To: design team
Subject: kick-off, folding camera quadcopter

We supply a large consumer-electronics brand, which wants a camera quadcopter that folds into a coat pocket and that travellers can fly without registering it. The brand reopens our price every year and expects it to fall. The aim is a factory cost of US$150, battery included and remote control excluded, at 150,000 aircraft a year.

Needs:
- Take-off mass: 249 g at most. The light class ends at 250 g.
- Hover: 38 minutes (0.63 h) on 29 W, from a 7.3 V supply that suits the brand's chargers.
- Thrust: at least twice the weight.
- Folded, propellers off: within 180 x 125 x 90 mm.
- Camera: the brand's module, with a 1/1.32-inch sensor and f/1.7 lens, 14.4 mm square, 15.3 mm long and 4 g. The picture must stay steady and level in a 30-degree bank, look from straight down to 50 degrees above level, and follow 20 degrees to either side.
- Hard landing or rough hand: 15 N upward at each motor's seat, arms open, with no damage.
- Air temperature: up to 45 C, including standing on the ground switched on.
- Sensing: obstacles ahead, also in the dark, to both sides and above, and the ground below.
- Battery: changed by the owner without tools, at no more than 10 N from each finger.
- Propellers: a broken one is replaced by the owner with one hand tool.
- Connections: USB-C, microSD card, and radio on 2.4 and 5.8 GHz.

Processes and suppliers are open. Tell me early where a target can't be held. I would rather take a known shortfall to the customer than have it found in their test.

**Design reasoning**

**Thirty-eight minutes inside 249 grams**

Mass and flight time pull against each other, so I start there. 29 W for 0.63 h is 18.3 Wh. Two pouch cells in series, 3.65 V and 2,590 mAh each, hold 18.9 Wh and weigh 68 g. That leaves almost no reserve, but a bigger pack would break the mass limit.

Each rotor lifts 0.61 N in hover. With a 142 mm disc, the ideal power is 0.61^1.5 / √(2 x 1.2 x 0.0159) = 2.4 W. The boards take about 5.7 W, so each motor may draw 5.8 W, and motor and blade together must reach 42%. With 120 mm discs the same efficiency would need 33 W in all, so the larger rotors stay. At an estimated 6,000 rpm, 5.8 W is at most 9 mN m, against the motor's rated 12. Twice the thrust needs about 19 mN m, against a peak of 25. The motors are bought outrunners that drive the blades directly.

The blades are moulded in glass-filled nylon. I keep them 0.8 mm thick over most of the span so that they fill by ordinary moulding, and taper them to 0.5 mm at the trailing edge. Thinner aerofoils would use less power, so this choice spends some of the hover budget. Each blade swings on its own shoulder screw with a 1.5 mm hexagon socket, and one key changes it.

The cells lie stacked. Side by side they would be 67 mm wide, and the folded arms would be pushed past the 125 mm limit. The pack slides in from the tail, and its middle lies 21.5 mm behind the rotors' centre. There, about 80 g of battery roughly balances 25 g of camera and gimbal hung some 75 mm ahead of that centre.

**Four arms that have to pass each other**

If all four arms folded in one plane, the rear pair would have to lie outside the front motors. That adds at least an arm's width of 9 mm a side, to about 130 mm, which is over the limit. So the front arms swing back 117 degrees beside the body on nearly upright pins. The rear arms turn 160 degrees down and forward on nearly level pins, and their motors end up beside the belly.

The front rotors sweep over the cover's shoulders. Flat discs would put the tips about 56 mm high where the cover stands at 60. Canting the front arms' seats outward by 10 degrees lifts the inner tips clear.

An arm has to hold itself open without a catch to forget. Each hinge has a fixed face cam, a keyed sliding cam and a spring on a 3 mm pin. The crests meet at mid-travel, so the spring drives the arm to whichever end is nearer. At rest, 26 N on a slope of 1.27 mm per radian gives 33 N mm before friction. The worst motor torque about a front pin is 25 N mm, and with friction I estimate that the arm lets go at 48. On the rear arms, thrust presses toward the open stop.

Four different hinges would suit the four corners better, but the price talks decide against them. Pin, spring, sliding cam and shim are common to all, and only the die-cast aluminium bases and their fixing screws differ.

The landing load is harder. 15 N at 74 mm is 1.1 N m at a front hinge. Where the arm's channel meets the barrel it is about 7 mm deep, with a section modulus near 20 mm³, which gives about 50 N/mm². Moist glass-filled nylon breaks near 100, so the corner there, still sharp in the model, needs a radius. The moment also puts about 100 N on the pin's far end, some 11 mm beyond the hub, or roughly 415 N/mm² in bending. I therefore choose a boron bolt steel, to be hardened to class 8.8, which yields at 640. At a rear hinge the load turns the arm onto its stop with 920 N mm. At a radius of 3.8 mm that is 240 N on 2.6 mm² of nylon, over 90 N/mm², and this is the joint that worries me most. Warm, moist nylon may give way, so stop and notch must be made taller.

**A body in layers**

A PC-ABS frame carries everything. Its deck separates the battery from the main board below, and a bulkhead ties the front hinges together. A moulded carrier above the pack holds the motor board, satellite module, forward LiDAR, two side cameras and one that looks up. Two more cameras and a range sensor look down through the belly. Shell walls are 0.9 mm nominal, because every tenth costs grams. Frame, covers, arms and yoke are all injection moulded: the tools pay at this volume, and bosses, tabs and rails come free with the shot.

A fan would add mass and a part that wears. Instead the main board's heat goes into a stamped aluminium plate with two banks of folded fins, open to the rotors' wash: 5.7 W / (25 W/m²K x 0.0072 m²) is a 32 K rise. On the ground there is no wash, so the video waits at low power and a thermistor shuts it off at 85 C. In 45 C air the fins reach 77 C in flight, enough to burn a hand that lifts the aircraft, and at the front their tips stand only 0.2 mm inside the belly's openings. So nine bars, moulded with the belly cover, cross each opening 3.1 mm apart and bulge to 2.3 mm below the tips, which keeps fingers off them. Past the bars, the downward cameras still see 60 degrees to each side from their front faces. The bars close nearly a quarter of each opening, so the rise has to be measured behind them.

**A camera on three small motors**

The gimbal turns in pan, roll and tilt, each driven directly by a 12.4 mm motor rated at 3 mN m. The hardest steady case is pan in a bank: even if all 25 g hung 15 mm ahead of the axis, 30 degrees would need only 1.8 mN m. The roll axis climbs 30 degrees to the rear. Level, its motor and cap would run into the sloping belly wall.

The yoke is glass-filled nylon. Die-cast aluminium would be stiffer, but about twice as heavy at the same walls, and it would have to be painted, which costs extra. Four hollow silicone balls carry the gimbal. At about 0.3 N/mm each under 25 g it rides near 35 Hz, a third of the rotors' 100 Hz.

**Wires, assembly and service**

Three phase leads run inside each arm and cross the hinge in a braided sleeve. The front arms also carry coaxial leads to antennas in their legs. The camera and gimbal harnesses pass through 3 mm bores in the motors' shafts, so their plugs must go through lengthwise before slit bushes close round the cables.

Hinge bases go onto the frame first, then the finished arms and their pins. Main board and heat sink enter from below, and the loaded carrier from above. The gimbal goes up through a 19 mm gap in the bow and hangs on its dampers. Then come top cover, belly cover, blades and battery. Four screws free the belly cover, and a finger then reaches every socket of the main board.

**Against the memo**

- Mass: missed on estimate. The pieces add up to 249 g before cables, glue and the boards' small parts. What these and the spreaders below weigh must come first out of the frame, covers and carrier, and how thin their walls can go has to be tested. That will hardly be enough: a tenth off saves about 300 cm² x 0.01 cm x 1.1 g/cm³ = 3.3 g, and the phase leads alone, 2 m at some 2 g/m, weigh 4. The rest would come off the cells, at 38 / 68 = 0.56 minutes of hover a gram, so the customer must hear now that mass and flight time can probably not both be held.
- Hover for 38 minutes on 29 W: to be tested, and at risk. The blades are thick, and the flight uses 97% of the pack, before any of its cells' weight goes to the mass limit. If the test falls short, the blades must be thinned or the customer asked for less time.
- Supply of 7.3 V: met, by two 3.65 V cells in series. Whether the brand's chargers suit the 5 V, 2 A input has to be asked.
- Twice the weight in thrust: to be tested. The motors have the torque.
- Folded size: met, at about 160 x 112 x 80 mm with propellers off. Blades left on add to that.
- Camera travel: met in tilt, at 90 degrees down and 60 up, and in pan, at 25 in level flight. The bank is met with the view held straight ahead: because the roll axis climbs, 35 degrees of roll would level only 29.8 (sin 29.8° = cos 30° x sin 35°), so the controller allows 36, still 4 short of the hard stops: cos 30° x sin 36° = sin 30.6°. Levelling a 30-degree bank also takes 19 degrees of the pan. Following 20 degrees to one side there would take 41, and is missed: the pan's stops must open, or the customer say whether both are needed at once. On the ground the controller keeps roll within 25 degrees, or the yoke would touch. Steadiness is to be tested. The brand's module fits, with 0.5 mm beside its board and ahead of its lens.
- 15 N at each motor: to be tested, rear stops and front pins first, after the changes above. The frame's seats under the hinge bases have yet to be calculated.
- 45 C: missed as the design stands. Without wash the fins shed at most 6 W/m²K x 0.0072 m² x 40 K = 1.7 W before they reach 85 C, and probably much less, as air hardly moves in channels 1.4 mm wide. What the main board may draw while it waits on the ground must be found by a test in still 45 C air. The motor board and the battery board's switches have no heat sink. Both need aluminium spreaders, sized by a test under flight load in 45 C air.
- Sensing: every direction has its sensor; range is to be tested.
- Battery release: the latches meet it by calculation, at about 6 N a side; the connector's pull is to be tested.
- Propeller change: met, with one hexagon key, if spares bring new screws coated with thread locker.
- USB-C and card: met, in the tail. The radio is dual-band; its cover of 2.4 and 5.8 GHz has to be confirmed, and its range tested.
- Cost: not costed; parts and assembly must be priced against US$150 before release. The common hinge parts, the moulded shells and the moulded yoke serve it.

The model below has neither the spreaders nor the lighter walls yet, nor the radius at the front barrels, the taller rear stops or a wider pan, and no figure for the waiting power. Its release waits for the spreaders, the radius, the taller stops, the price, the still-air test, and the lost grams and wider pan or the customer's answer on both; if that test leaves enough to wait on, the waiting power can follow in software.

design.py (build123d, millimetres) builds the pieces and their assembly, and ends with product, the parts list, where each made piece names the folder of its shop programs. Its other words: bodies: what moves as one, the first standing still; joins: how the copies of a body hold; joints: a tree, each at 0 in the pose drawn; stops: copies that meet at the end of a range; followers: pushed along until they touch; springs: their two ends; cables: drawn only; order: each copy with the way it comes from, and how far; show: about six seconds of the product at work; limbs: a latch, tab or flap that bends as part of its piece; yearly: how many are made in a year; spec: the ratings, loads, sizes and flows of such a product; drives: what moves each axis; balances: it walks, flies, swims or balances. Part 1 of 3:

FILE: design.py
"""Compact folding camera quadcopter. x runs from nose to tail, the aircraft's left side is -y."""

import math
from functools import cache

from build123d import *


# Fuselage
WALL, GIMBAL_WALL = 0.9, 1.0
DRAFT = 0.7  # degrees, on bosses and ribs
SHUT_OFF = 3.5  # degrees, on the edges along which a mould's halves shut on each other
COVE, RIB_COVE = 0.5, 0.3  # radii of the inside corners between walls, and at the roots of ribs
NOSE_X, TAIL_X = -80.5, 68
# Top cover: x, half width, tuck of the cheek under it, its height, crease y z, shoulder y z, spine y z, crown z
COVER_ROWS = [
    (-81, 16.6, 2.2, 46.5, 14.3, 51.8, 11.3, 53.9, 6, 54.1, 54.2),
    (-77, 20.2, 1.9, 46.5, 18.1, 53.2, 14.3, 55.9, 7, 56.5, 56.6),
    (-72, 23.3, 1.2, 46.5, 21.8, 55.4, 17.5, 58.1, 9, 58.9, 59.1),
    (-65, 26, 0.5, 46.5, 24.9, 58.4, 20, 60.6, 10, 61.2, 61.5),
    (-55, 26.9, 0.2, 46.5, 25.6, 58.8, 21, 61.9, 11, 63, 63.3),
    (-42, 26.8, 0.1, 44, 25.5, 58.8, 21, 62.4, 11, 64, 64.3),
    (-28, 26, 0.1, 44, 24.8, 58.6, 20.5, 62, 11, 64.2, 64.6),
    (-15, 24.3, 0.1, 43.5, 24.1, 48.5, 20, 59.3, 10, 64.2, 64.8),
    (9, 23.6, 0.1, 43, 23.4, 48.4, 19, 59, 10, 64.2, 64.9),
    (33, 23.6, 0.1, 40, 23.3, 50, 18, 58.8, 10, 63.4, 64),
    (48, 33, 0.1, 38.5, 32.8, 44.2, 17.5, 57.9, 9.5, 61.8, 62.4),
    (57, 33, 0.1, 38.5, 32.8, 43.8, 16.5, 56.8, 9, 60, 60.6),
    (63, 31.6, 0.1, 38.5, 31.4, 43.4, 16, 53.8, 9, 56.8, 57.4),
    (69, 27, 0.1, 38.5, 26.8, 43, 16, 51, 9, 52.6, 53),
]
# The cover's spine and cheeks lead the melt, and are thicker by this much: x, spine, shoulders, cheeks
COVER_EXTRA = [(-81, 0.1, 0.3, 0.3), (-62, 0.15, 0.1, 0.1), (-24, 0.2, 0.05, 0.1), (-15, 0.2, 0, 0.1), (30, 0.15, 0, 0.1), (38, 0.1, 0.05, 0.05), (69, 0.05, 0.05, 0.05)]
# Hull: x, half widths at the wing, the flank, the chine and the bottom's edge, bottom z
HULL_ROWS = [
    (-80, 14.8, 13.5, 13, 10, 8.4),
    (-77, 17.8, 16.3, 15.8, 12, 8.4),
    (-72, 21.8, 20.2, 19.7, 15, 8.4),
    (-65, 25.2, 23.2, 22.6, 18, 8.4),
    (-55, 26.6, 24.3, 23.6, 19, 8.4),
    (-42, 26.5, 24.2, 23.5, 19.5, 8.4),
    (-28, 25.7, 23.7, 23.2, 19.5, 8.4),
    (-15, 24, 23.1, 22.8, 19.3, 8.2),
    (9, 23.3, 22.7, 22.4, 19, 7.6),
    (30, 23.3, 22.7, 22.4, 19, 6.7),
    (42, 23.5, 22.7, 22.4, 19, 6),
    (50, 27.2, 22.7, 22.4, 19, 5.6),
    (58, 32, 22.7, 22.4, 19, 6.2),
    (63, 31.3, 22.7, 22.3, 18.5, 7.6),
    (69, 26.7, 22.4, 21.6, 17.5, 11),
]
HULL_LEVELS = (52, 31, 19, 13)  # heights of the hull's top, wing, flank and chine
SEAM = [(-84, 40.3), (-67, 40.3), (-63, 41.8), (-55.5, 45.8), (-30, 46), (9, 46.6), (33, 48.3), (38, 42), (48, 41), (72, 40.6)]
BAY = [(-84, 39.2), (-68, 39.2), (-54, 34.5), (-51, 29), (-46, 20)]  # lower edge of the chin and the cheeks round the gimbal
BOW = ((-46, 20), (-38.5, 8))  # the sloping wall under the gimbal bay
CHIN_END, BOW_GAP = -70, 19
BELLY_SEAM_Z, BELLY_END = 14, 43
# Shoulder over each front hinge: height, centre x y, half length, half width, turn
SHOULDER = [(33, -35, -27.3, 14.6, 8.7, -22), (35.5, -35, -27.3, 14.6, 8.7, -22), (38, -35, -27.2, 14.4, 8.4, -22), (39.7, -35, -26.6, 13.7, 7, -18),
            (41, -35.6, -25.6, 12.7, 4.4, -9), (43, -36.4, -25.2, 11.6, 2.3, -1), (45.5, -36.6, -24.8, 11.2, 1.1, 3)]
FOOT_ROWS = [(13.5, -26, 18.6, 11, 4.4), (0, -27, 18.9, 4.6, 2.5)]  # height, centre x y, half length, half width
FLUTE_ROWS = [(12, -27.2, 3.4, 21.5), (1.2, -26.8, 1.6, 20.6)]  # down each foot: height, centre x, half length, y of its floor
FACET = [(-23.2, 23.5, 20.5), (-23, 23.4, BELLY_SEAM_Z), (-15, 22.8, BELLY_SEAM_Z)]  # on the flank above the rear of each foot
NOSE_WINDOW = [(-10.6, 52.6), (10.6, 52.6), (15.6, 47), (13.4, 42.3), (-13.4, 42.3), (-15.6, 47)]  # y, z
NOSE_WALL, TAIL_WALL, NOSE_PANE, FLANGE = 2.0, 1.1, 1.1, 0.9
TEARDROP_BACK = 5.3  # from the back of the camera behind it
TEARDROP = [(-76.3, 52.2), (-72.5, 55.7), (-65.2, 57.8), (-67.6, 51.4), (-71.8, 49.2)]  # x, z
OVAL_X, OVAL = -62, (6.2, 5.2)
STRIP_X, STRIP = 30.5, (2.8, 20)
VENT_SLOTS = [[(34.5, 16), (40.2, 16), (40, 24), (35.6, 21.6)], [(41.3, 16), (45.8, 16), (53.4, 24.4), (41.1, 24.4)], [(47.2, 15.8), (54.5, 15.4), (59, 23.2), (54.4, 23.7)]]
VENT = [(33.2, 14.7), (55.4, 14.1), (60.6, 23), (56, 25.2), (43, 25.6), (34, 21.4)]
KEY = [(51.4, 20), (59.6, 20), (57, 10.6), (52, 10.6)]  # power key: x, z
FLANK_SLOT = (38, 42.6, 34.5)  # air inlet ahead of each rear hinge: from x, to x, bottom
REAR_LEADS = (54.6, 27.6, 3.6)  # x, z, diameter
PINHOLE = (-49.5, 40)
TAIL_FEET = [(57, y) for y in (-4.5, 4.5)]

# Inside the fuselage
DECK_X, DECK_Z = (-12.5, 42.3), 20.6
DECK_WINDOWS = [(-8, 3, 8.6), (-1.6, 15.5, 15.5), (18, 35, 15.5), (30, 40, 8.6)]  # from x, to x, half width
BULKHEAD_X, BULKHEAD_Z = -27.5, (33, 45)  # ties the front hinges together
CARRIER_LOW, CARRIER_HIGH = 43.2, 53
CARRIER_POSTS, SIDE_SCREWS = [(28, y) for y in (-20.3, 20.3)], [(-4, y) for y in (-20, 20)]
# Along the seam, tabs of the frame stand inside the cover and tabs of the cover inside the frame: x, y of their outer faces
FRAME_TABS, COVER_TABS, TAB_H = [(-42, 25.5), (-20, 23.5), (12, 22.3)], [(-34, 25.4), (4, 22.6), (22, 22.6)], 1.5
COVER_SCREWS = [(x, side * y, z) for x, y, z in ((-52, 21.3, CARRIER_HIGH), (60, 26, 39.5)) for side in (-1, 1)]
BELLY_SCREWS, BELLY_PILOT, BELLY_PROPS = [(x, y) for x in (-10, 36) for y in (-18, 18)], 0.6, (4, 21)
MAIN_BOARD_X, MAIN_BOARD_W, MAIN_BOARD_Z = (-23, 66.3), 31, 14.8
MAIN_SCREWS = [(x, y) for x in (-5, 38.5) for y in (-11.5, 11.5)]
MOTOR_BOARD_X, MOTOR_BOARD_W, MOTOR_BOARD_Z = (7, 48), 33, 47
MOTOR_BOARD_SCREWS = [(x, y) for x in (9.8, 45.2) for y in (-13.7, 13.7)]
BOARD_T = 0.8
PROCESSOR_X, PROCESSOR = 13, (13, 13, 1.2)
RADIO_AT, RADIO = (2.2, 10.2), (5, 5, 0.9)
DOWN_CAMERAS, RANGE_X = (-4, 29), 38
SINK_X, SINK_W, SINK_T, SINK_GAP, SINK_FOOT = (-9, 42.5), 30.8, 0.38, 1.5, 3.4  # a plate on four dimples under the main board
SINK_Z = MAIN_BOARD_Z - SINK_GAP - SINK_T
# Two banks of folded fins lie open to the rotors' wash: 72 cm2, so 5.7 W raise them 32 K at 25 W/m2K. On the ground the video waits at low power, and a thermistor shuts it off at 85 C.
FINS_AT, FIN_T, FIN_PITCH, FIN_H, FIN_COUNT, FIN_L = (-1, 4.4), 0.1, 1.5, 4.8, 8, 34
BAR_COUNT, BAR = 9, (1, 1.1, 1.2)  # the grille under each bank: width, depth, and room between a bar and the fins' tips
GNSS_X, GNSS_PITCH, GNSS_Z = -27, 21, 55.5
IMU_X, IMU, IMU_SQUEEZE = -0.6, (8, 8, 3.2), 0.15
IMU_RING, IMU_LEG, IMU_SEAT = 13, (1.2, 0.6), 1.6
LIDAR_X, LIDAR = -74.6, (7, 21, 9.5)
LIDAR_SCREWS = [(LIDAR_X + 0.8, y) for y in (-5, 5)]
SIDE_CAMERA = (-66.7, 15.7, 53.5, 30)  # back of the module x y z, degrees ahead of lateral
USB_Y, CARD_Y, KEY_X = -7, 7.3, 55.3
# With the belly cover off, a finger reaches every socket of the main board: two look forward from its edge, and the others down
POWER_PLUG, SENSOR_PLUG = (-19.7, -5.5), (-20.8, 9)
GIMBAL_PLUG, CAMERA_PLUG, NOSE_PLUG, ANTENNA_PLUGS = (-15.6, 0), (-11, 6.5), (-11, -6.5), [(-15.3, -12.4), (-15.3, 12.4)]
LINK_PLUG, PHASE_PADS, PHASE_PITCH, PHASE_Y = (10, 0), (20, 35), 5, 14.6  # on the motor board

# Battery
BATTERY_X, BATTERY_W, BATTERY_Z = (-9, TAIL_X), 36.8, (DECK_Z, 31, 42.5)
BATTERY_WALL, BATTERY_NOSE, BATTERY_PILOT = 1.0, 1.5, (1, 1.2, 0.05)  # all but the tray's floor; the nose's chamfers; size, height and play of the pilots in the corners
BATTERY_HEAD, BATTERY_EDGE = (48.5, 29, 49), 1.4  # front x, width, top z; radius of the case's edges
CELL = (64, 33.6, 9.4)
LATCH_Y, LATCH_Z, LATCH_ROOT, LATCH_T, BARB, LATCH_TAB = 19.8, (23.6, 30.6), 51, 2.1, 1.1, 5.5  # each lets go at 4 to 6 N
RAIL_Y, GUIDE_Y, RUNNER = 16.1, BATTERY_W / 2 + 0.1, (11.9, BATTERY_Z[2] + 0.15)  # rails under the pack, guides beside it, the carrier's runners over it: y, z
BATTERY_PAD, PAD_WALL = (2, 12, 3.5), BATTERY_X[0] - 1.3  # foam that keeps the pack on its barbs
PACK_BOARD_X, PACK_BOARD_W, PACK_BOARD_Z = (49.8, 66), 25, 42.6
PACK_SCREWS = [(62.5, y) for y in (-9.5, 9.5)]
BLADES_Z, CONTACT_PITCH, CELL_PADS_X = 45.5, 2, 64

# Arms, left side: motor seat, hinge face, outward cant, sideways tilt of the seat, fold
FRONT_SEAT, FRONT_HINGE, FRONT_CANT, FRONT_TILT, FRONT_FOLD = (-72, -91.5, 42.5), (-28.5, -31.7, 36.7), 10, 4, 117
REAR_SEAT, REAR_HINGE, REAR_CANT, REAR_TILT, REAR_FOLD = (88, -88, 45.3), (49, -27.8, 35.6), 8, 6, 160
REAR_SKEW, REAR_DIP = 26, 3.9  # the rear hinge's axis: degrees ahead of lateral, and below level
REAR_ROOT, REAR_SEAM = 5.7, -52  # where the rear arm crosses that axis; its seam, from the motor
ARM_W, ARM_WALL, ARM_ROOF = 9, 1.0, 0.85
FRONT_TOP = [(-74, -6.1), (-67, -7.2), (-57, -3.6), (-45, -1.2), (-24, -1), (-3, -1)]  # the beam's top: along, up from the seat
REAR_TOP = [(-69, -5.6), (-63, -5.2), (-55, -2.8), (-46, -2.1), (-24, -2), (-3, -2)]
FRONT_RIM, REAR_RIM = (-11.2, 2.5), (-11.8, 0)  # the closing shell's seam: depth under the motor, slope
SEAT_D, NECK_D, SEAT_FLOOR, CUP_PARTING = 18, 15.4, 1.4, -4.2
LEG_X, LEG_W, LEG_END = (7.6, 16), 13.2, -39.5
LEG_HOLLOW = [(9, 1.9), (11.4, 5.35), (14.55, 5.35)]  # half of it, at the sole
LEG_MIDDLE, PAD = 12.3, (11.9, 3.6, 5.7)  # the antenna's place; the pad's centre and half axes
LEG_SLOT, LEG_SLOT_W = (-6.8, -24.5), 2.4
PAD_T, ANTENNA = 1.0, ((0, 30), 5.4)
SHELL_END, SHELL_DEEP, SHELL_WALL = -60, 2.7, 0.8
SHELL_SCREWS, SHELL_LEAN = (-18, -52), 10

# Hinge cartridge, from the frame's face toward the arm
PIN_D, PIN_HEAD, PIN_SEAT = 3, (6.6, 0.8), 13.4
BARREL_D, BARREL_GAP, BARREL_FLOOR, BARREL_END = 9.3, 0.1, 12.3, 13.6
JOURNAL_D, HINGE_PLAY = 6.1, 0.1  # the barrel runs on the base's hub at one end and on the pin at the other
SHIM_T = 0.2
# Both cams are helical from crest to valley, and their crests meet at mid-travel. Greased, they press the arm on either stop with 21 N mm and let go at 48.
CAM_D, CAM_RISE, CAM_CREST, CAM_BACK, CAM_REST = 5.9, 2, 0.04, 0.8, 2
CAM_KEY, KEY_CLOCKS = (1.4, 0.8, 3.6), (0, 90)  # width, height, length; degrees from the front and from the rear arm
CAM_FLAT = 0.5  # in each valley: the gate's scar lies on one, clear of the barrel
STOP_ANGLE, STOP_H = 50, 1.9
PIN_SHOULDER, PIN_THREAD, FRONT_BOSS, REAR_BOSS = -0.6, 2.5, 5.5, 3.4
RELIEF = 0.45  # a counterbore under each shoulder screw takes its thread's run-out
CAP_SEAT, CAP_SCREW = FRONT_BOSS + 0.3, (2, 2.5, 5, 0.6)  # thread, length, head, its height
FRONT_PLATE, FRONT_EAR = [(-3.6, -3.4), (3.5, -3.4), (4.3, 8.9), (0.4, 8.7), (-4.1, 3.6)], (2.2, 6.7)
PLATE_T, FLANGE_T, FLANGE_TOP = 1.2, 1.4, 5.1
REAR_EARS, EAR_T, EAR_TOP = [(-3.7, 3), (3.7, 3)], 1.2, 1.4
HINGE_SLIT = [(0, 3.6), (1.1, 5.6), (0.3, 10), (-0.3, 10), (-1, 5.9)]  # in the rear barrel: across, along
SPRING_D, SPRING_WIRE, SPRING_COILS, SPRING_FREE = 5.8, 0.85, 3.25, 9.45  # 26 N at rest, which holds the arm square in hover and climb; 49 N over the crests, 0.5 short of solid
SPRING_FITTED = BARREL_FLOOR - CAM_REST - CAM_RISE - CAM_BACK

# Rotors
BELL_D, BELL_TOP = 17.6, 7.4
MOTOR_PCD, PIVOT_PITCH = 8.4, 8.4
HUB_D, HUB_H, HUB_FLOOR, HUB_MID = 6.6, 6.4, 2.6, 2.9
CONING = 2.5
CAMBER = 0.04  # share of the chord
BLADE_EDGE, BLADE_TAIL = 0.5, 0.3  # behind its round nose the section keeps the least wall, and then tapers at this slope to the trailing edge
# Blade: distance from the pivot, chord, leading edge ahead of the pivot, pitch in degrees, thickness
BLADE_ROWS = [(2.4, 3.4, 1.7, 16, 2), (5, 4, 2, 20, 1.9), (9, 8.6, 3.8, 25, 1.35), (14, 15, 6, 25, 0.95), (19, 17, 6.6, 23, 0.85), (30, 15.8, 6, 18, 0.8),
              (45, 12.8, 4.8, 13.5, 0.8), (59, 9.8, 3.4, 10.5, 0.8), (64.5, 8.4, 2.7, 10, 0.8), (67, 5.8, 1.2, 9.5, 0.8)]
ROTOR_POSE = (-78, 90, -80, 78)  # front left, front right, rear left, rear right: degrees from the arm
SHOULDER_D, SCREW_HEAD, END_PLAY = 2.8, (3.8, 0.8), 0.1

# Gimbal
CAMERA_AT = (-75.3, 0, 15.3)  # where the roll and tilt axes cross
ROLL_RISE, PAN_X, PAN_FACE = 30, -60, 43.4
ROLL_CAP, BEARING = 4.9, (4, 7, 2.5, 8.2, 0.6)  # the cables turn under the cap; MF74: bore, outside, width, flange, its width
GIMBAL_MOTOR_D, GIMBAL_MOTOR_L, GIMBAL_FLANGE, GIMBAL_FLAT = 12.4, 6.2, (14.2, 1), 6.5
SPIGOT_D, SPIGOT_FLAT, SPIGOT_L = 5.6, 2.3, 1.4
DRUM_D, DRUM_L = 16.6, 5.6
CAMERA_ROWS = [(-11.5, 20, 17, 3.4), (-10.7, 21.6, 18.6, 4), (-7.5, 21.8, 18.8, 4.2), (-4.5, 24.2, 20.8, 5), (6.5, 24.5, 21.1, 5)]  # x, width, height, corner
CAMERA_SIDE = 12.7
GLASS = (16.6, 13.4, 0.6)
CAMERA_SCREWS = [(-9.2, -7.3), (9.2, 7.3)]
YOKE_HUB = 24.6
YOKE_LEAN = 9.5  # degrees, by which each arm narrows from its drum
YOKE_IN = CAMERA_SIDE + GIMBAL_MOTOR_L - DRUM_L
YOKE_OUT = CAMERA_SIDE + GIMBAL_MOTOR_L
BASE_TOP = PAN_FACE + GIMBAL_MOTOR_L
DAMPERS = [(x, side * y) for x, y in ((-65, 10.6), (-45.5, 14)) for side in (-1, 1)]
DAMPER_D, DAMPER_NECK, DAMPER_WALL = 6.8, 3.2, 0.5  # 0.2 to 0.3 N/mm each: the gimbal rides at 35 Hz, a third of the rotors' speed in hover
SHAFT_D, CABLE_WAY = 4, 3  # the harnesses' plugs go through lengthwise, and need 2.8
BUSH_D, BUSH_BORE, BUSH_L = 3.6, 2.8, 1.8
PAN_LEAD_Z, YOKE_LEAD_X = 10.6, 11.2
# The hard stops stand 5 degrees beyond the controller's ranges, or 4 in roll, and give it its zero at each start
PAN_STOP, ROLL_STOP, TILT_STOPS = 30, 40, (-95, 65)
PAN_FINGER, ROLL_LUG, TILT_PEG = (7.9, 2.4), 1.8, (6.4, 2, 1)  # reach, width; length; radius, diameter, depth in the yoke
YOKE_BOW = [(10, 5.8), (26, 4.4)]  # along the roll axis, half height

# Screws for plastics: pilot, clearance, head's recess
SMALL, LARGE = (1.1, 1.6, 3.1), (1.35, 1.9, 3.5)


def sin(degrees):
    return math.sin(math.radians(degrees))


def cos(degrees):
    return math.cos(math.radians(degrees))


def tan(degrees):
    return math.tan(math.radians(degrees))


def post(x, y, z0, z1, d, draft=DRAFT):
    """A round boss or core that grows from z0 to z1, where it is d across."""
    plane = Plane((x, y, z0), x_dir=(0.6, 0.8, 0), z_dir=(0, 0, z1 - z0))
    if not draft:
        return Solid.make_cylinder(d / 2, abs(z1 - z0), plane)
    return Solid.make_cone(d / 2 + abs(z1 - z0) * tan(draft), d / 2, abs(z1 - z0), plane)


def hole(x, y, z0, z1, d):
    return post(x, y, z0, z1, d, 0)


def block(x0, x1, y0, y1, z0, z1):
    return Solid.make_box(abs(x1 - x0), abs(y1 - y0), abs(z1 - z0), Plane((min(x0, x1), min(y0, y1), min(z0, z1))))


def rib(x0, x1, y0, y1, z0, z1, draft=DRAFT, r=0):
    """A drafted block that grows from z0 to z1, where it has the sizes given; r rounds its upright edges."""
    (x0, x1), (y0, y1) = sorted((x0, x1)), sorted((y0, y1))
    grow = abs(z1 - z0) * tan(draft)
    return Solid.make_loft([rounded_box(x0 - g, x1 + g, y0 - g, y1 + g, z, r and r + g) for g, z in ((grow, z0), (0, z1))], True)


def rounded_box(x0, x1, y0, y1, z, r):
    wire = Wire.make_polygon([(x0, y0, z), (x1, y0, z), (x1, y1, z), (x0, y1, z)])
    return Face(wire).fillet_2d(r, Face(wire).vertices()).outer_wire() if r else wire


def softened(points, reach):
    """A closed outline through these corners, each blended over about its reach (0 leaves it sharp)."""
    points = [Vector(p) for p in points]
    reach = reach if isinstance(reach, list) else [reach] * len(points)

    def toward(k, step):
        way = points[(k + step) % len(points)] - points[k]
        return points[k] + way * (0.48 * reach[k] / math.hypot(reach[k], 0.48 * way.length))

    edges = []
    for k, corner in enumerate(points):
        if reach[k]:
            edges.append(Edge.make_bezier(toward(k, -1), corner, toward(k, 1)))
        edges.append(Edge.make_line(toward(k, 1), toward((k + 1) % len(points), -1)))
    return Wire(edges)


def grown(points, by):
    """A convex outline's corners, with every side moved outward."""
    turn = math.copysign(1, sum(a[0] * b[1] - b[0] * a[1] for a, b in zip(points, points[1:] + points[:1])))
    out = []
    for before, corner, after in zip(points[-1:] + points, points, points[1:] + points[:1]):
        n1, n2 = (Vector(b[1] - a[1], a[0] - b[0]).normalized() * turn for a, b in ((before, corner), (corner, after)))
        move = (n1 + n2) * (by / (1 + n1.dot(n2)))
        out.append((corner[0] + move.X, corner[1] + move.Y))
    return out


def prism(axis, points, start, end, reach=0):
    """An outline drawn on the two other axes, in their order, and run along this one."""
    k = "XYZ".index(axis)
    spots = [(*p[:k], start, *p[k:]) for p in points]
    return Solid.extrude(Face(softened(spots, reach)), Vector(*((end - start) * (i == k) for i in range(3))))


def stations(rows, count):
    """Rows at even steps, on curves that pass through the given ones and never overshoot them."""
    rates = [[(v - u) / (b[0] - a[0]) for u, v in zip(a, b)] for a, b in zip(rows, rows[1:])]
    slopes = [rates[0], *([2 * p * q / (p + q) if p * q > 0 else 0 for p, q in zip(a, b)] for a, b in zip(rates, rates[1:])), rates[-1]]
    out = []
    for i in range(count):
        x = rows[0][0] + (rows[-1][0] - rows[0][0]) * i / (count - 1)
        k = max(j for j in range(len(rows) - 1) if rows[j][0] <= x + 1e-9)
        h = rows[k + 1][0] - rows[k][0]
        t = (x - rows[k][0]) / h
        out.append([(1 + 2 * t) * (1 - t) ** 2 * a + t * (1 - t) ** 2 * h * p + t * t * (3 - 2 * t) * b + t * t * (t - 1) * h * q
                    for a, b, p, q in zip(rows[k], rows[k + 1], slopes[k], slopes[k + 1])])
    return out


def skin(sections, reach, inset=0):
    """A symmetric body lofted through half sections (points from its open side to its middle line), moved in by inset."""
    wires = []
    for k, half in enumerate(sections):
        behind, ahead = sections[max(k - 1, 0)], sections[min(k + 1, len(sections) - 1)]
        rising = math.copysign(1, half[-1].Z - half[0].Z)
        normals = [Vector(0, b.Z - a.Z, a.Y - b.Y).normalized() * rising for a, b in zip(half, half[1:])]
        normals = [normals[0], *normals, Vector(0, -normals[-1].Y, normals[-1].Z)]
        moved = []
        for j, corner in enumerate(half):
            run = (ahead[j] - behind[j]) / (ahead[j].X - behind[j].X)
            n1, n2 = normals[j], normals[j + 1]
            t1, t2 = (inset * math.hypot(1, run.dot(n)) for n in (n1, n2))
            moved.append(corner - (n1 + n2) * ((t1 + t2) / (n1 + n2).length ** 2) - (n1 - n2) * ((t1 - t2) / ((n1 - n2).length ** 2 + 0.1)))
        other = [Vector(p.X, -p.Y, p.Z) for p in moved[-2::-1]]
        wires.append(softened([*moved[:-1], *([moved[-1]] if len(reach) == len(half) else []), *other], reach + reach[len(half) - 2::-1]))
    return Solid.make_loft(wires)


def both(solid):
    return [solid, solid.mirror(Plane.XZ)]


def coved(room, walls, r, where=lambda edge: True):
    """The room less these walls, with their roots rounded."""
    rest = room.cut(*walls).solid()
    return rest.fillet(r, [edge for edge in new_edges(room, *walls, combined=rest) if where(edge)])


def end_edges(room, end):
    """Where the wall at a room's front (0) or rear (-1) meets its skin."""
    return room.faces().filter_by(GeomType.PLANE).sort_by(Axis.X)[end].edges()


def flipped(vector):
    return Vector(vector.X, -vector.Y, vector.Z)


def sided(plane, side):
    """A place on the left side (-1), or its counterpart on the right (1)."""
    return plane if side < 0 else Plane(flipped(plane.origin), flipped(plane.x_dir), flipped(plane.z_dir))


def arm_plane(seat, root, cant):
    """At the motor's seat: x outward along the arm, z leaning outward."""
    out = Vector(seat[0] - root.X, seat[1] - root.Y).normalized()
    return Plane(seat, out * cos(cant) - Vector(0, 0, sin(cant)), out * sin(cant) + Vector(0, 0, cos(cant)))


REAR_AXIS = Vector(-sin(REAR_SKEW) * cos(REAR_DIP), -cos(REAR_SKEW) * cos(REAR_DIP), -sin(REAR_DIP))
FRONT_ARM = arm_plane(FRONT_SEAT, Vector(FRONT_HINGE), FRONT_CANT)
REAR_ARM = arm_plane(REAR_SEAT, Vector(REAR_HINGE) + REAR_AXIS * REAR_ROOT, REAR_CANT)
FRONT_JOINT = Plane(FRONT_HINGE, FRONT_ARM.x_dir, -FRONT_ARM.z_dir)
REAR_JOINT = Plane(REAR_HINGE, Vector(0, 0, 1).cross(REAR_AXIS), REAR_AXIS)
REAR_SHELF = Plane(REAR_HINGE, REAR_JOINT.x_dir, (0, 0, 1))
ROLL = Plane(CAMERA_AT, (cos(ROLL_RISE), 0, sin(ROLL_RISE)), (-sin(ROLL_RISE), 0, cos(ROLL_RISE)))
SIDE_VIEW = Plane((SIDE_CAMERA[0], -SIDE_CAMERA[1], SIDE_CAMERA[2]), (0, 0, 1), (-sin(SIDE_CAMERA[3]), -cos(SIDE_CAMERA[3]), 0))


# Fuselage

@cache
def cover_skin(inset=0):
    sections = []
    for (x, w, tuck, z, *up, crown), (_, *extra) in zip(stations(COVER_ROWS, 41), stations(COVER_EXTRA, 41)):
        roof, slope, cheek = (more * min(inset / WALL, 1) for more in extra)
        widest = w - tuck + 0.08 - cheek if inset else w  # the inside doesn't follow the tuck, so that the core can leave
        foot = widest + 0.12 if inset else w - tuck
        corners = [(foot, z - 7), (widest, z), (up[0] - cheek, up[1] - slope / 2), (up[2] - slope / 2, up[3] - slope), (up[4], up[5] - roof), (0, crown - roof)]
        sections.append([Vector(x, *p) for p in corners])
    return skin(sections, [0, 2.5, 1.4, 4, 8, 8], inset)


@cache
def hull_skin(inset=0):
    sections = []
    for x, wing, flank, chine, edge, bottom in stations(HULL_ROWS, 31):
        sections.append([Vector(x, *p) for p in [*zip((wing + 0.4, wing, flank, chine), HULL_LEVELS), (edge, bottom), (0, bottom)]])
    return skin(sections, [0, 3, 4, 0.8, 1.8], inset)


def above_seam(lift=0):
    return prism("Y", [*((x, z + lift) for x, z in SEAM), (SEAM[-1][0], 80), (SEAM[0][0], 80)], -60, 60)


def seam_tab(x, y, root):
    """A rib of one shell, grown from the height root, whose chamfered tip stands past the seam."""
    seam = next(z0 + (z1 - z0) * (x - x0) / (x1 - x0) for (x0, z0), (x1, z1) in zip(SEAM, SEAM[1:]) if x0 <= x < x1)
    way = math.copysign(1, seam - root)
    tip, shoulder = seam + way * TAB_H, seam - way * 0.3
    step = prism("X", [(y, shoulder), (y, tip - way * 0.8), (y - 0.8, tip + way * 0.8), (40, tip + way * 0.8), (40, shoulder)], x - 2, x + 2)
    return both(rib(x - 0.45, x + 0.45, y - 1.1, 30, root, tip, 0.5) - step)


def between_ends(nose=0, tail=0):
    """From the nose's face to the tail's, each drafted from the seam."""
    lean = 30 * tan(1)
    return prism("Y", [(NOSE_X + nose - lean / 3, 30), (TAIL_X - tail + lean / 3, 30), (TAIL_X - tail - lean, 70), (NOSE_X + nose + lean, 70)], -50, 50)


@cache
def cover_room(inset=WALL):
    return (cover_skin(inset) & between_ends(inset * NOSE_WALL / WALL, inset * TAIL_WALL / WALL)).solid()


def behind_bow(inset=0):
    (x0, z0), (x1, z1) = BOW
    slope, shift = (x1 - x0) / (z1 - z0), inset * 1.2
    lean = 30 * tan(1)
    return prism("Y", [(x0 + shift - 5 * slope, z0 - 5), (x0 + shift - 25 * slope, z0 - 25), (TAIL_X - inset - 1.5 * lean, -5), (TAIL_X - inset + lean / 2, 55),
                       (CHIN_END if inset else BAY[0][0], 55), *([(CHIN_END, z0), (x0 + shift, z0)] if inset else BAY)], -50, 50)


@cache
def hull_room(inset=WALL):
    return (hull_skin(inset) & behind_bow(inset)).solid()


def nose_opening(by, x0, x1):
    return prism("X", grown(NOSE_WINDOW, by), x0, x1, 3)


def teardrop_opening(by, y1=-35):
    return prism("Y", grown(TEARDROP, by), -11, y1, [1.4, 4, 1, 3, 3])


def oval_opening(by, z0=56, z1=70):
    return Solid.extrude(Face(Wire([Edge.make_ellipse(OVAL[0] + by, OVAL[1] + by, Plane((OVAL_X, 0, z0)))])), Vector(0, 0, z1 - z0))


def strip_opening(by):
    half, wide = STRIP[0] / 2 + by, STRIP[1] / 2 + by
    return rib(STRIP_X - half, STRIP_X + half, -wide, wide, 57, 70, 0, half - 0.2)


def vent_openings():
    return [prism("Z", [(x, side * y) for x, y in slot], 46, 66, 1) for slot in VENT_SLOTS for side in (-1, 1)]


def battery_way(reach=5):
    """The opening in the tail that the battery slides through, with its chamfer."""
    half, head = BATTERY_W / 2 + 0.3, BATTERY_HEAD[1] / 2 + 0.3
    top, crown = BATTERY_Z[2] + 0.4, BATTERY_HEAD[2] + 0.3
    jamb = [(LATCH_Y + LATCH_T + 0.2 + (z - LATCH_Z[0]) * tan(SHUT_OFF), z) for z in (DECK_Z, SEAM[-1][1] + 0.1)]
    side = [*jamb, (jamb[1][0] - 0.1, 41), (half + 0.4, 41.2), (half + 0.3, top), (head + (crown - top) * tan(SHUT_OFF), top), (head, crown)]
    outline = [*side, *((-y, z) for y, z in side[::-1])]
    return Solid.make_loft([Wire.make_polygon([(TAIL_X + x, y, z) for y, z in grown(outline, by)]) for x, by in ((-2.6, 0), (-0.75, 0), (0.25, 1), (reach, 1))], True)


def make_top_cover():
    tabs = [tab for x, y in COVER_TABS for tab in seam_tab(x, y, 64)]
    with BuildPart() as room:
        add(cover_room())
        for end in (0, -1):
            fillet(end_edges(room, end).sort_by(Axis.Z)[1:], COVE)
        add([*tabs, *(post(x, y, 66, CARRIER_LOW + WALL, 3) for x, y in SIDE_SCREWS)], mode=Mode.SUBTRACT)
        for x, y, z in COVER_SCREWS:
            add(post(x, y, 66, z + (WALL if x < 0 else 0), 3.6), mode=Mode.SUBTRACT)
    with BuildPart() as cover:
        add(cover_skin() & between_ends())
        add(above_seam() + tabs, mode=Mode.INTERSECT)
        add(room.part, mode=Mode.SUBTRACT)
        for x, y in SIDE_SCREWS:
            add(post(x, y, CARRIER_LOW + 5, CARRIER_LOW + WALL, 3))
            add(hole(x, y, CARRIER_LOW, CARRIER_LOW + 5.4, SMALL[0]), mode=Mode.SUBTRACT)
        for x, y, z in COVER_SCREWS:
            foot = z + (WALL if x < 0 else 0)
            add(post(x, y, foot + 3, foot, 3.5))
            add(hole(x, y, foot, foot + 6, LARGE[0]), mode=Mode.SUBTRACT)
        add(nose_opening(0, NOSE_X - 2, NOSE_X + NOSE_PANE), mode=Mode.SUBTRACT)
        add(nose_opening(-1.6, NOSE_X, NOSE_X + 3), mode=Mode.SUBTRACT)
        add(both(teardrop_opening(0)), mode=Mode.SUBTRACT)
        add([oval_opening(0), strip_opening(0), *vent_openings()], mode=Mode.SUBTRACT)
        add(battery_way(), mode=Mode.SUBTRACT)
    return cover.part


def pane(opening):
    """A window that is flush with the cover, with a flange that is bonded to its inside."""
    with BuildPart() as window:
        add(opening(FLANGE) & cover_skin(WALL + 0.05))
        add(opening(-0.06) & cover_skin())
        add(cover_skin(2 * WALL + 0.2), mode=Mode.SUBTRACT)
    return window.part


def make_nose_window():
    with BuildPart() as window:
        add(nose_opening(-0.06, NOSE_X, NOSE_X + NOSE_PANE))
        add(block(NOSE_X - 0.3, NOSE_X + 0.2, -0.6, 0.6, NOSE_WINDOW[3][1] + 0.3, NOSE_WINDOW[0][1] - 0.3))  # the bar between the two panes
    return window.part


@cache
def make_left_teardrop_window():
    with BuildPart() as window:
        add(teardrop_opening(FLANGE) & block(-74, -60, -35, 0, 45, 54) & cover_skin(WALL + 0.05))
        add(teardrop_opening(-0.06) & cover_skin())
        split(bisect_by=SIDE_VIEW.offset(TEARDROP_BACK))
    return window.part


def make_right_teardrop_window():
    with BuildPart() as window:
        add(make_left_teardrop_window().mirror(Plane.XZ))
    return window.part


def make_oval_window():
    with BuildPart() as window:
        add(pane(oval_opening))
        add((oval_opening(-0.9) - oval_opening(-1.8)) & (Pos(Z=0.3) * cover_skin() - cover_skin(WALL / 2)))  # bead round the lens
    return window.part


def make_light_strip():
    return pane(strip_opening)


@cache
def make_left_vent():
    with BuildPart() as vent:
        add(prism("Z", [(x, -y) for x, y in VENT], 44, 66, 1.5) & cover_skin(WALL + 0.05))
        add(cover_skin(2 * WALL + 0.2), mode=Mode.SUBTRACT)
        add(prism("Y", [(30, 51), (39.5, 48.4), (44, 44.5), (44, 40), (30, 40)], -40, 0), mode=Mode.SUBTRACT)
        for x0, x1, y in ((36.4, 39.2, 17.6), (36.6, 39.2, 20.4), (42.4, 45.8, 17.6), (42.4, 48.2, 20.2), (42.4, 50.6, 22.8), (50.4, 54.6, 17.6), (52.6, 56, 20.4)):
            add(block(x0, x1, -y - 0.5, -y + 0.5, 44, 66), mode=Mode.SUBTRACT)
    return vent.part


def make_right_vent():
    with BuildPart() as vent:
        add(make_left_vent().mirror(Plane.XZ))
    return vent.part


def sector(r0, r1, start, end, z0, z1):
    section = Face(Wire.make_polygon([(r0, 0, z0), (r1, 0, z0), (r1, 0, z1), (r0, 0, z1)]))
    return Solid.revolve(section, end - start, Axis.Z).rotate(Axis.Z, start)


def stop_start(fold):
    """Where the notch in a left barrel begins; it lies opposite the arm."""
    return 180 - (fold + STOP_ANGLE) / 2


def cam_valley(fold):
    """The cams repeat at 180 degrees, so they are as far from nesting when open as when folded."""
    return CAM_REST - CAM_RISE * (180 - fold) / 180


def front_plate(by=0, face=0):
    """The back of a front hinge's base, in the hinge's coordinates; grown, it is the seat in the shoulder."""
    rings = [softened([(x, y, z) for x, y in grown(FRONT_PLATE, by - g)], [3, 3, 2.5, 2.5, 2]) for g, z in ((0, face), (0.15, -PLATE_T))]
    through = 0.6 * bool(by)
    return Solid.make_loft(rings, True) + post(0, 0, -1, -FRONT_BOSS - through, 3.4 + 2 * by - 2 * through * tan(11), 11)


def front_ear():
    """Where the upright screw's head bears on the left front base."""
    return FRONT_JOINT.from_local_coords((*FRONT_EAR, 0.4))


def rear_flange(by, z0, z1, top=FLANGE_TOP):
    """A U in the rear hinge's coordinates, open toward the top cover."""
    r = BARREL_D / 2 + by
    lean = 2  # degrees
    x, y = r * cos(lean), -r * sin(lean)
    ends = [(side * (x + (top - y) * tan(lean)), top, z0) for side in (-1, 1)]
    edges = [Edge.make_three_point_arc((x, y, z0), (0, -r, z0), (-x, y, z0)), *Wire.make_polygon([(-x, y, z0), *ends, (x, y, z0)], False).edges()]
    return Solid.extrude(Face(Wire(edges)), Vector(0, 0, z1 - z0))


def rear_saddle():
    shelf = Rot(X=90) * rib(-5.6, 5.6, -5.2, -0.8, -9, EAR_T / 2)
    return REAR_JOINT * (rear_flange(0.05, 3, -FLANGE_T - 0.05, 9) + rear_flange(-2.5, 0, -REAR_BOSS - 0.4, 9) + shelf)


def shoulder_ring(z, x, y, a, b, turn):
    return Wire([Edge.make_ellipse(a, b, Plane((x, y, z), (-cos(turn), -sin(turn), 0), (0, 0, 1)))])


def shoulder():
    return Solid.make_loft([shoulder_ring(*row) for row in SHOULDER]) - FRONT_JOINT * block(-30, 30, -30, 30, 0, 10)


def shoulder_hollow(by=0):
    return rib(-44.4 - by, -39 + by, -30.8 - by, -27.6 + by, 32, 38.6 + by, 1, 1.4)


def front_lead_way(y1=-32):
    return prism("Y", [(-40.5, 26), (-35.5, 26), (-35.5, 31), (-40.5, 31)], -20, y1, 1.5)


def rear_lead_way(y1=-32):
    x, z, d = REAR_LEADS
    return Plane.XZ * hole(x, z, 22, -y1, d)


def flank_slot(y1=-27):
    x0, x1, z = FLANK_SLOT
    return prism("Y", [(x0, z), (x1, z), (x1 + 0.3, 50), (x0 - 0.3, 50)], -21, y1, [2, 2, 0, 0])


def key_opening(by, y0=-18, y1=-30):
    return prism("Y", grown(KEY, by), y0, y1, [0.8, 0.8, 2.5, 2.5])


def tail_ports():
    """USB-C mouth, 8.34 x 2.56, and microSD slot, 11 x 1, each with room round it."""
    top = MAIN_BOARD_Z + BOARD_T
    usb = prism("X", [(USB_Y - 4.7, top - 0.1), (USB_Y + 4.7, top - 0.1), (USB_Y + 4.7, top + 3.5), (USB_Y - 4.7, top + 3.5)], TAIL_X - 2.4, TAIL_X + 4, 1.2)
    return [usb, block(TAIL_X - 2.4, TAIL_X + 4, CARD_Y - 6.4, CARD_Y + 6.4, top - 0.2, top + 2)]


def deck(z0):
    return rib(*DECK_X, -40, 40, z0, DECK_Z, SHUT_OFF)


def under_deck():
    room = rib(DECK_X[0] - 2, DECK_X[1] + 2, -21.4, 21.4, BELLY_SEAM_Z - 1, DECK_Z - WALL)
    return room.fillet(COVE, room.edges().filter_by(Axis.X).group_by(Axis.Z)[-1]) & deck(0)


def under_bulkhead():
    room = rib(BULKHEAD_X - 1.5, BULKHEAD_X + 1.5, -20.8, 20.8, BELLY_SEAM_Z - 1, BULKHEAD_Z[0], SHUT_OFF)
    return room.fillet(2 * COVE, room.edges().filter_by(Axis.X).group_by(Axis.Z)[-1])


def side_brackets():
    x, y = SIDE_SCREWS[1]
    return both(Solid.make_loft([rounded_box(x - 2.4 - h * tan(SHUT_OFF), x + 2.4 + h * tan(SHUT_OFF), GUIDE_Y + 0.1 - h * tan(0.5), 1.4 * y, CARRIER_LOW - h, 0.7)
                                 for h in (CARRIER_LOW - DECK_Z + 0.5, 0)], True))


def side_screw_ways():
    """A driver reaches each side screw from the belly, up the channel of its bracket."""
    (x, y), top, rings = SIDE_SCREWS[1], CARRIER_LOW - 1.2, []
    for z in (BELLY_SEAM_Z - 1, top):
        half, mouth, back = 1.45 + (top - z) * tan(SHUT_OFF), GUIDE_Y - (top - z) * tan(SHUT_OFF), y + 1.45 + (top - z) * tan(0.55)
        rings.append(softened([(x - half, mouth, z), (x + half, mouth, z), (x + half, back, z), (x - half, back, z)], [0, 0, 0.8, 0.8]))
    return both(Solid.make_loft(rings, True))


def battery_rails():
    """From the tail to the deck."""
    return both(rib(DECK_X[1] - 1, TAIL_X + 1, RAIL_Y, RAIL_Y + WALL, 4, DECK_Z, 0.5))


def battery_guides():
    """A funnel on each side, the stops, and the wall for the pad."""
    front = BATTERY_X[0] - 0.15
    funnel = Pos(37.5, GUIDE_Y + 0.5) * Rot(Z=40) * rib(-0.45, 7, -0.45, 0.45, DECK_Z - 0.5, BATTERY_Z[1] + 0.5, 0.5, 0.4)
    stop = rib(front - WALL, front, 12, 16.5, DECK_Z - 0.5, DECK_Z + 5, 0.5)
    return [*both(funnel), *both(stop), rib(PAD_WALL - WALL, PAD_WALL, -7, 7, DECK_Z - 0.5, DECK_Z + 5.6, 0.5)]


def facet():
    return Solid.extrude(Face(Wire.make_polygon(FACET)), Vector(0, -1.2, 0))


def tail_feet(inset=0):
    return [post(x, y, 7 + inset, inset, 3.4 - 1.7 * inset, 12) for x, y in TAIL_FEET]


def bow_gap(gap=0):
    """The gimbal goes up through here; a tongue of the belly cover then shuts it."""
    return rib(-60, -40, gap - BOW_GAP / 2, BOW_GAP / 2 - gap, BELLY_SEAM_Z - 1, BOW[0][1] + 1)


def belly_zone(gap=0):
    lean = -0.3 if gap else 0.3
    return prism("Y", [(-60, -5), (BELLY_END - gap + lean, -5), (BELLY_END - gap, BELLY_SEAM_Z), (-60, BELLY_SEAM_Z)], -40, 40)


def frame_room():
    """The hull's room, less the walls that stand in it."""
    room = hull_room().fillet(COVE, end_edges(hull_room(), -1).sort_by(Axis.Z)[:-1])
    room = coved(room, battery_rails(), RIB_COVE)
    room = coved(room, [rib(BULKHEAD_X - WALL / 2, BULKHEAD_X + WALL / 2, -40, 40, 2, BULKHEAD_Z[1], 0.5)], COVE)
    room = coved(room, [deck(12)], COVE, lambda edge: edge.center().Z > DECK_Z - 0.01 and abs(edge.center().Y) > GUIDE_Y)
    return coved(room, side_brackets(), RIB_COVE, lambda edge: edge.center().Z < CARRIER_LOW - 0.01)


def make_frame():
    tabs = [tab for x, y in FRAME_TABS for tab in seam_tab(x, y, BELLY_SEAM_Z - 1)]
    fore, aft, ear = COVER_SCREWS[:2], COVER_SCREWS[2:], front_ear()
    with BuildPart() as room:
        add(frame_room())
        add(rib(KEY_X - 1.9, KEY_X + 1.9, -14, -20, DECK_Z + 1, MAIN_BOARD_Z + BOARD_T))  # the power key's plunger passes the rail
        add([*tabs, *battery_guides(), *(post(x, y, DECK_Z - 0.5, CARRIER_LOW, 3.4, 0.5) for x, y in CARRIER_POSTS), *(post(x, y, 15, z, 5.2) for x, y, z in aft),
             *(rib(x - 0.6, x + 0.6, y, y * 1.3, DECK_Z - 0.5, CARRIER_LOW - 0.3, 0.5) for x, y in CARRIER_POSTS),
             *(rib(x - 0.6, x + 0.6, y * 1.1, y * 1.4, 28, 47) for x, y, z in fore)], mode=Mode.SUBTRACT)
        add(both(REAR_SHELF * (rib(-4.4, 4.4, -2, 2.7, -16, 0, 0.5) + [rib(x - 1.5, x + 1.5, -2, y + 1.5, -16, 0, 0.5, 1.4) for x, y in REAR_EARS])), mode=Mode.SUBTRACT)
    with BuildPart() as frame:
        add(hull_skin() & behind_bow())
        add(both(REAR_JOINT * rear_flange(1.9, -0.3, -3, 9)))
        add(above_seam() - tabs, mode=Mode.SUBTRACT)
        add([belly_zone() - [rail - deck(0) for rail in battery_rails()], bow_gap()], mode=Mode.SUBTRACT)
        add([*both(shoulder()), *both(facet()), *tail_feet()])
        add(room.part, mode=Mode.SUBTRACT)
        add([under_deck(), under_bulkhead(), *tail_feet(WALL), *side_screw_ways(), *(rib(x0, x1, -y, y, DECK_Z + 1, DECK_Z - 2, 0, 2) for x0, x1, y in DECK_WINDOWS)], mode=Mode.SUBTRACT)
        bosses = [*both(FRONT_JOINT * post(0, 0, -1, -CAP_SEAT, CAP_SCREW[2] + 0.3, 12)), *(post(x, y, 34.5, z, 5.3) for x, y, z in fore)]
        bosses += [post(x, y, DECK_Z - 0.5, MAIN_BOARD_Z + BOARD_T, 3.2) for x, y in MAIN_SCREWS]
        bosses += [post(x, y, DECK_Z - 0.5, BELLY_SEAM_Z - BELLY_PILOT, 3) + rib(x - 0.5, x + 0.5, y, y * 1.2, DECK_Z - 0.5, BELLY_SEAM_Z + 0.3) for x, y in BELLY_SCREWS]
        add(bosses)
        add([*both(shoulder_hollow()), *both(rear_saddle()), *both(FRONT_JOINT * front_plate(0.05, 0.05))], mode=Mode.SUBTRACT)
        holes = [*both(hole(ear.X, ear.Y, ear.Z, ear.Z + 4.5, SMALL[0])), *(h for x, y in REAR_EARS for h in both(REAR_SHELF * hole(x, y, 0, -4.9, SMALL[0])))]
        holes += [post(x, y, 10, z - 1.2, LARGE[2], 0.5) + hole(x, y, z - 2, z + 1, LARGE[1]) for x, y, z in COVER_SCREWS]
        holes += [hole(x, y, CARRIER_LOW + 1, CARRIER_LOW - 2, SMALL[1]) for x, y in SIDE_SCREWS]
        holes += [hole(x, y, CARRIER_LOW + 1, CARRIER_LOW - 3.7, SMALL[0]) for x, y in CARRIER_POSTS]
        holes += [hole(x, y, MAIN_BOARD_Z, DECK_Z - 0.65, SMALL[0]) for x, y in MAIN_SCREWS]
        holes += [hole(x, y, BELLY_SEAM_Z - 1, BELLY_SEAM_Z + 3.2, SMALL[0]) for x, y in BELLY_SCREWS]
        add(holes, mode=Mode.SUBTRACT)
        add([*both(flank_slot()), *both(front_lead_way()), *both(rear_lead_way()), *both(Plane.XZ * hole(*PINHOLE, 24, 30, 1.3)),
             battery_way(), key_opening(0), *tail_ports()], mode=Mode.SUBTRACT)
    return frame.part


def foot(inset=0):
    (z0, x0, y0, a0, b0), (z1, x1, y1, a1, b1) = FOOT_ROWS
    rows = [(z0, x0, y0 - inset / 2, a0, b0 - inset / 2), (z1 + inset, x1, y1, a1 + inset * 0.45, b1)]
    return Solid.make_loft([softened([(x + i * (a - inset * 1.1), -y + j * (b - inset), z) for i, j in ((-1, 1), (-1, -1), (1, -1), (1, 1))], 2 - inset)
                            for z, x, y, a, b in rows], True)


def foot_flute(out=25):
    return Solid.make_loft([Wire.make_polygon([(x - a + 1, -y, z), (x + a - 1, -y, z), (x + a + 0.3, -y - 1.8, z), (x + a + 0.3, -out, z), (x - a - 0.3, -out, z), (x - a - 0.3, -y - 1.8, z)])
                            for z, x, a, y in FLUTE_ROWS], True)

def behind_flute():
    (z0, x, a, y0), (z1, x1, a1, y1) = FLUTE_ROWS
    return Solid.make_loft([rounded_box(x - a - g, x + a + g, -25, WALL - y, z, 0) for z, y, g in ((z0 + WALL, y0, 0.5), (0, y1 - 0.1, 0.7))], True)


def fin_window():
    """The opening under the right bank of fins: from x, to x, from y, to y."""
    (x0, y0), wide = FINS_AT, (FIN_COUNT - 1) * FIN_PITCH
    return x0 - 4, x0 + FIN_L + 1.6, y0 - 0.5, y0 + wide + 0.5


def belly_grille():
    """Bars across both openings, which bulge below the fins' tips and keep fingers off them."""
    (x0, x1, y0, y1), (wide, deep, room) = fin_window(), BAR
    top, pitch = SINK_Z - FIN_H - room, (x1 - x0 + wide) / (BAR_COUNT + 1)
    low = top - deep
    side = [(y0, 9), (y0 - 1, 9), (y0 - 1, low + 1), (y0, low), (y1, low), (y1 + 1, low + 1), (y1 + 1, 9), (y1, 9), (y1, top), (y0, top)]
    starts = [x0 - wide + k * pitch for k in range(1, BAR_COUNT + 1)]
    return [bar for x in starts for bar in both(prism("X", side, x, x + wide) - hull_skin(WALL / 2))]  # their ends root in the belly's wall


def belly_openings():
    """Downward cameras, range sensor, the two banks of fins and the air inlets ahead of them."""
    windows = both(rib(*fin_window(), 10.5, 4, 0, 1.5))
    inlets = [rib(-35, -25, y - 0.9, y + 0.9, 10.5, 4, 0, 0.8) for y in range(-12, 13, 4)]
    return [*windows, *inlets, *(hole(x, 0, 4, 10.5, 5.6) for x in DOWN_CAMERAS), rib(RANGE_X - 2.4, RANGE_X + 2.4, -5, 5, 10.5, 4, 0, 2)]


def make_belly_cover():
    with BuildPart() as room:
        add(hull_room())
        add(both(foot(1)))
        add([*both(behind_flute()), *(post(x, y, 4, BELLY_SEAM_Z + 0.5, 4.8) for x, y in BELLY_SCREWS)], mode=Mode.SUBTRACT)
        add([rib(x - 1.2, x + 1.2, y, y * 1.4, 4, BELLY_SEAM_Z + 0.5) for x, y in BELLY_SCREWS], mode=Mode.SUBTRACT)
    with BuildPart() as belly:
        add(hull_skin() & behind_bow())
        add(belly_zone(0.1) + bow_gap(0.1), mode=Mode.INTERSECT)
        add(both(foot()))
        add(room.part, mode=Mode.SUBTRACT)
        add(both(foot_flute()), mode=Mode.SUBTRACT)
        add(belly_openings(), mode=Mode.SUBTRACT)
        add(belly_grille())
        add([post(x, 0, 4, SINK_Z, 1.6) & hull_skin(WALL / 2) for x in BELLY_PROPS])  # the strip between the fins leans on the heat sink
        for x, y in BELLY_SCREWS:
            add([post(x, y, 3, BELLY_SEAM_Z - BELLY_PILOT - 1, SMALL[2]), hole(x, y, 10, BELLY_SEAM_Z, SMALL[1])], mode=Mode.SUBTRACT)
            add(post(x, y, BELLY_SEAM_Z + 0.1, BELLY_SEAM_Z - BELLY_PILOT, 3.06, 10), mode=Mode.SUBTRACT)  # the frame's boss pilots in it
    return belly.part


def make_power_key():
    """Bonded along its lower edge, about which it swings onto the switch."""
    with BuildPart() as key:
        add(key_opening(0.7, -20) & hull_skin(WALL + 0.03))
        add(key_opening(-0.15, -20) & hull_skin(-0.1))
        add(hull_skin(WALL + 0.95), mode=Mode.SUBTRACT)
        foot = MAIN_BOARD_Z + BOARD_T + 0.55
        add(Plane.XZ * rib(KEY_X - 1.5, KEY_X + 1.5, foot, foot + 2.2, 21.4, MAIN_BOARD_W / 2 + 0.45, 1))  # plunger
    return key.part


def carrier_plate():
    """Side view of the carrier's two levels and the ramp between them."""
    return [(-77.2, CARRIER_HIGH), (-13.6, CARRIER_HIGH), (-8.6, CARRIER_LOW), (47.5, CARRIER_LOW)]


def make_carrier():
    under = carrier_plate()
    over = [(x + shift, z + WALL) for (x, z), shift in zip(under, (0, 0.6, 0.6, 0))]
    side = [(-77.2, 8), (-71, 12.9), (-63, 17.5), (-57, 18), (-54.5, 24), (-49.5, 24), (-47, 18), (-41, 17), (-36, 13.5), (-14, 13.5), (-8, 15.5), (-6, 22.2), (-2, 22.2),
            (0, 15.5), (23, 15.5), (25, 22.2), (31, 22.2), (33, 15.5), (47.5, 15.5)]
    top = CARRIER_HIGH + WALL
    with BuildPart() as carrier:
        add(prism("Y", [*under, *over[::-1]], -30, 30))
        add(prism("Z", [*side, *((x, -y) for x, y in side[::-1])], 40, 58, 1), mode=Mode.INTERSECT)
        for x0, x1, y in ((-71, -66, 6), (-56, -41, 11), (-35, -8.6, 8.4), (IMU_X - 4.6, IMU_X + 4.6, 4.6), (11, 26.5, 11.6), (29.5, 44, 11.6)):
            add(rib(x0, x1, -y, y, 58, 40, 0, 2), mode=Mode.SUBTRACT)
        for tab in both(SIDE_VIEW * Rot(Y=90) * rib(0, 1, -2.7, 2.7, -2.9, 2.9, 0)):
            add(tab)
        add(both(SIDE_VIEW * block(-4, 4, -3.2, 3.2, 0, 5)), mode=Mode.SUBTRACT)
        add([post(x, y, top - 0.2, GNSS_Z, 1.6) for x, y in gnss_posts()[1:3]])
        for x, y in gnss_posts()[::3]:
            add([post(x, y, top - 0.2, GNSS_Z, 3.2), post(x, y, CARRIER_HIGH + 0.2, CARRIER_HIGH - 1.2, 3.2)])
            add(hole(x, y, 50, 58, SMALL[0]), mode=Mode.SUBTRACT)
        for x, y in MOTOR_BOARD_SCREWS:
            add(post(x, y, CARRIER_LOW + 0.5, MOTOR_BOARD_Z, 3.2))
            add(hole(x, y, 40, 50, SMALL[0]), mode=Mode.SUBTRACT)
        a, (y, z), end = IMU_RING / 2 - IMU_SQUEEZE, RUNNER, under[-1][0]
        add(rib(IMU_X - a - WALL, IMU_X + a + WALL, -a - WALL, a + WALL, CARRIER_LOW + 0.5, CARRIER_LOW + WALL + 1.2, r=1.9) - block(IMU_X - 5, IMU_X + 5, -5, 5, 40, 50))
        add(rib(IMU_X - a, IMU_X + a, -a, a, CARRIER_LOW + WALL, CARRIER_LOW + 3, 0, 1), mode=Mode.SUBTRACT)  # grips the inertial mount
        add(both(prism("Y", [(-7.5, CARRIER_LOW + 0.3), (-7.5, z), (end - 3.5, z), (end - 0.6, CARRIER_LOW), (end - 0.6, CARRIER_LOW + 0.3)], y, y + WALL)))
        for x, y in CARRIER_POSTS:  # two lugs take each post between them
            add([rib(x + side * 1.75, x + side * 2.55, y - 1, y + 1, CARRIER_LOW + 0.3, CARRIER_LOW - 1.2, 0) for side in (-1, 1)])
        add([hole(x, y, 40, 58, SMALL[1]) for x, y in CARRIER_POSTS + SIDE_SCREWS], mode=Mode.SUBTRACT)
        add([hole(x, y, 50, 58, LARGE[1]) for x, y, z in COVER_SCREWS[:2]], mode=Mode.SUBTRACT)
        add([hole(x, y, 50, 58, 1.8) for x, y in LIDAR_SCREWS], mode=Mode.SUBTRACT)
        add([hole(x, y, 50, 58, DAMPER_NECK) for x, y in DAMPERS], mode=Mode.SUBTRACT)
    return carrier.part


def gnss_posts():
    """The first and the last take a screw."""
    return [(GNSS_X + i * GNSS_PITCH / 2, j * GNSS_PITCH / 2) for i in (-1, 1) for j in (-1, 1)]


# Arms. Each is drawn about its motor's seat, with x outward and z along the mould's pull.

def level(cant):
    return Plane.XY.rotated((0, -cant, 0))


def rim_plane(cant, rim):
    """Where the closing shell meets the arm."""
    return Plane((0, 0, rim[0])).rotated((0, -cant - rim[1], 0))


def seat_plane(tilt):
    return Plane.XY.rotated((tilt, 0, 0))


def hinge_in_arm(arm, joint):
    return Plane(arm.location.inverse() * joint.location)


def shell_screws():
    """On the rim; they lean so as to stand along the arm's pull."""
    return [Pos(x, 0) * Rot(Y=SHELL_LEAN) for x in SHELL_SCREWS]


def motor_screws():
    return [(MOTOR_PCD / 2 * cos(a), MOTOR_PCD / 2 * sin(a)) for a in (0, 120, 240)]


@cache
def beam(front, inset=0):
    """The arm's beam. Its outside narrows toward the rim, and its channel widens."""
    sections = []
    for x, top in stations(FRONT_TOP if front else REAR_TOP, 15):
        half, flare, roof = ARM_W / 2 - inset, (2 * inset / ARM_WALL - 1) * 0.17, top - inset * ARM_ROOF / ARM_WALL
        sections.append([Vector(x, half + flare, -19), Vector(x, half, roof), Vector(x, 0, roof)])
    return level(FRONT_CANT if front else REAR_CANT) * skin(sections, [0, 4 - inset])


def motor_cup():
    with BuildPart() as cup:
        with BuildSketch(Plane.XZ):
            with BuildLine():
                Polyline((NECK_D / 2, -8.4), (NECK_D / 2 - 0.1, -16), (0, -16), (0, 2), (SEAT_D / 2 - 0.1, 2), (SEAT_D / 2, CUP_PARTING))
                Spline((SEAT_D / 2, CUP_PARTING), (NECK_D / 2, -8.4), tangents=((-0.3, -1), (-0.05, -1)))
            make_face()
        revolve(axis=Axis.Z)
    return cup.part.rotate(Axis.Z, 180)


def knee():
    """The leg, with its shoulder reaching into the motor's cup."""
    outer, top = LEG_X[1], -2.3
    with BuildPart() as leg:
        with BuildSketch(Plane.XZ) as profile:
            Polygon((0, top), (0, LEG_END), (outer - 0.6, LEG_END), (outer + 0.1, top), align=None)
            fillet(profile.vertices().sort_by(Axis.X)[-1], 6.2)
        extrude(amount=LEG_W, both=True)
        add(prism("X", [(-LEG_W / 2, 0), (LEG_W / 2, 0), (LEG_W / 2 - 0.4, LEG_END - 1), (0.4 - LEG_W / 2, LEG_END - 1)], -1, 20), mode=Mode.INTERSECT)
        fillet([e for e in leg.edges() if abs(e.center().Y) > 5 and e.center().X > 1 and e.center().Z > LEG_END + 1], 2.3)
    return leg.part


def leg_hollow(z0, z1, by=0):
    outline = [*LEG_HOLLOW, *((x, -y) for x, y in LEG_HOLLOW[::-1])]
    return Solid.make_loft([softened([(x, y, z) for x, y in grown(outline, by - (z - LEG_END) * tan(0.55))], [4, 3, 4.5, 4.5, 3, 4]) for z in (z0, z1)], True)
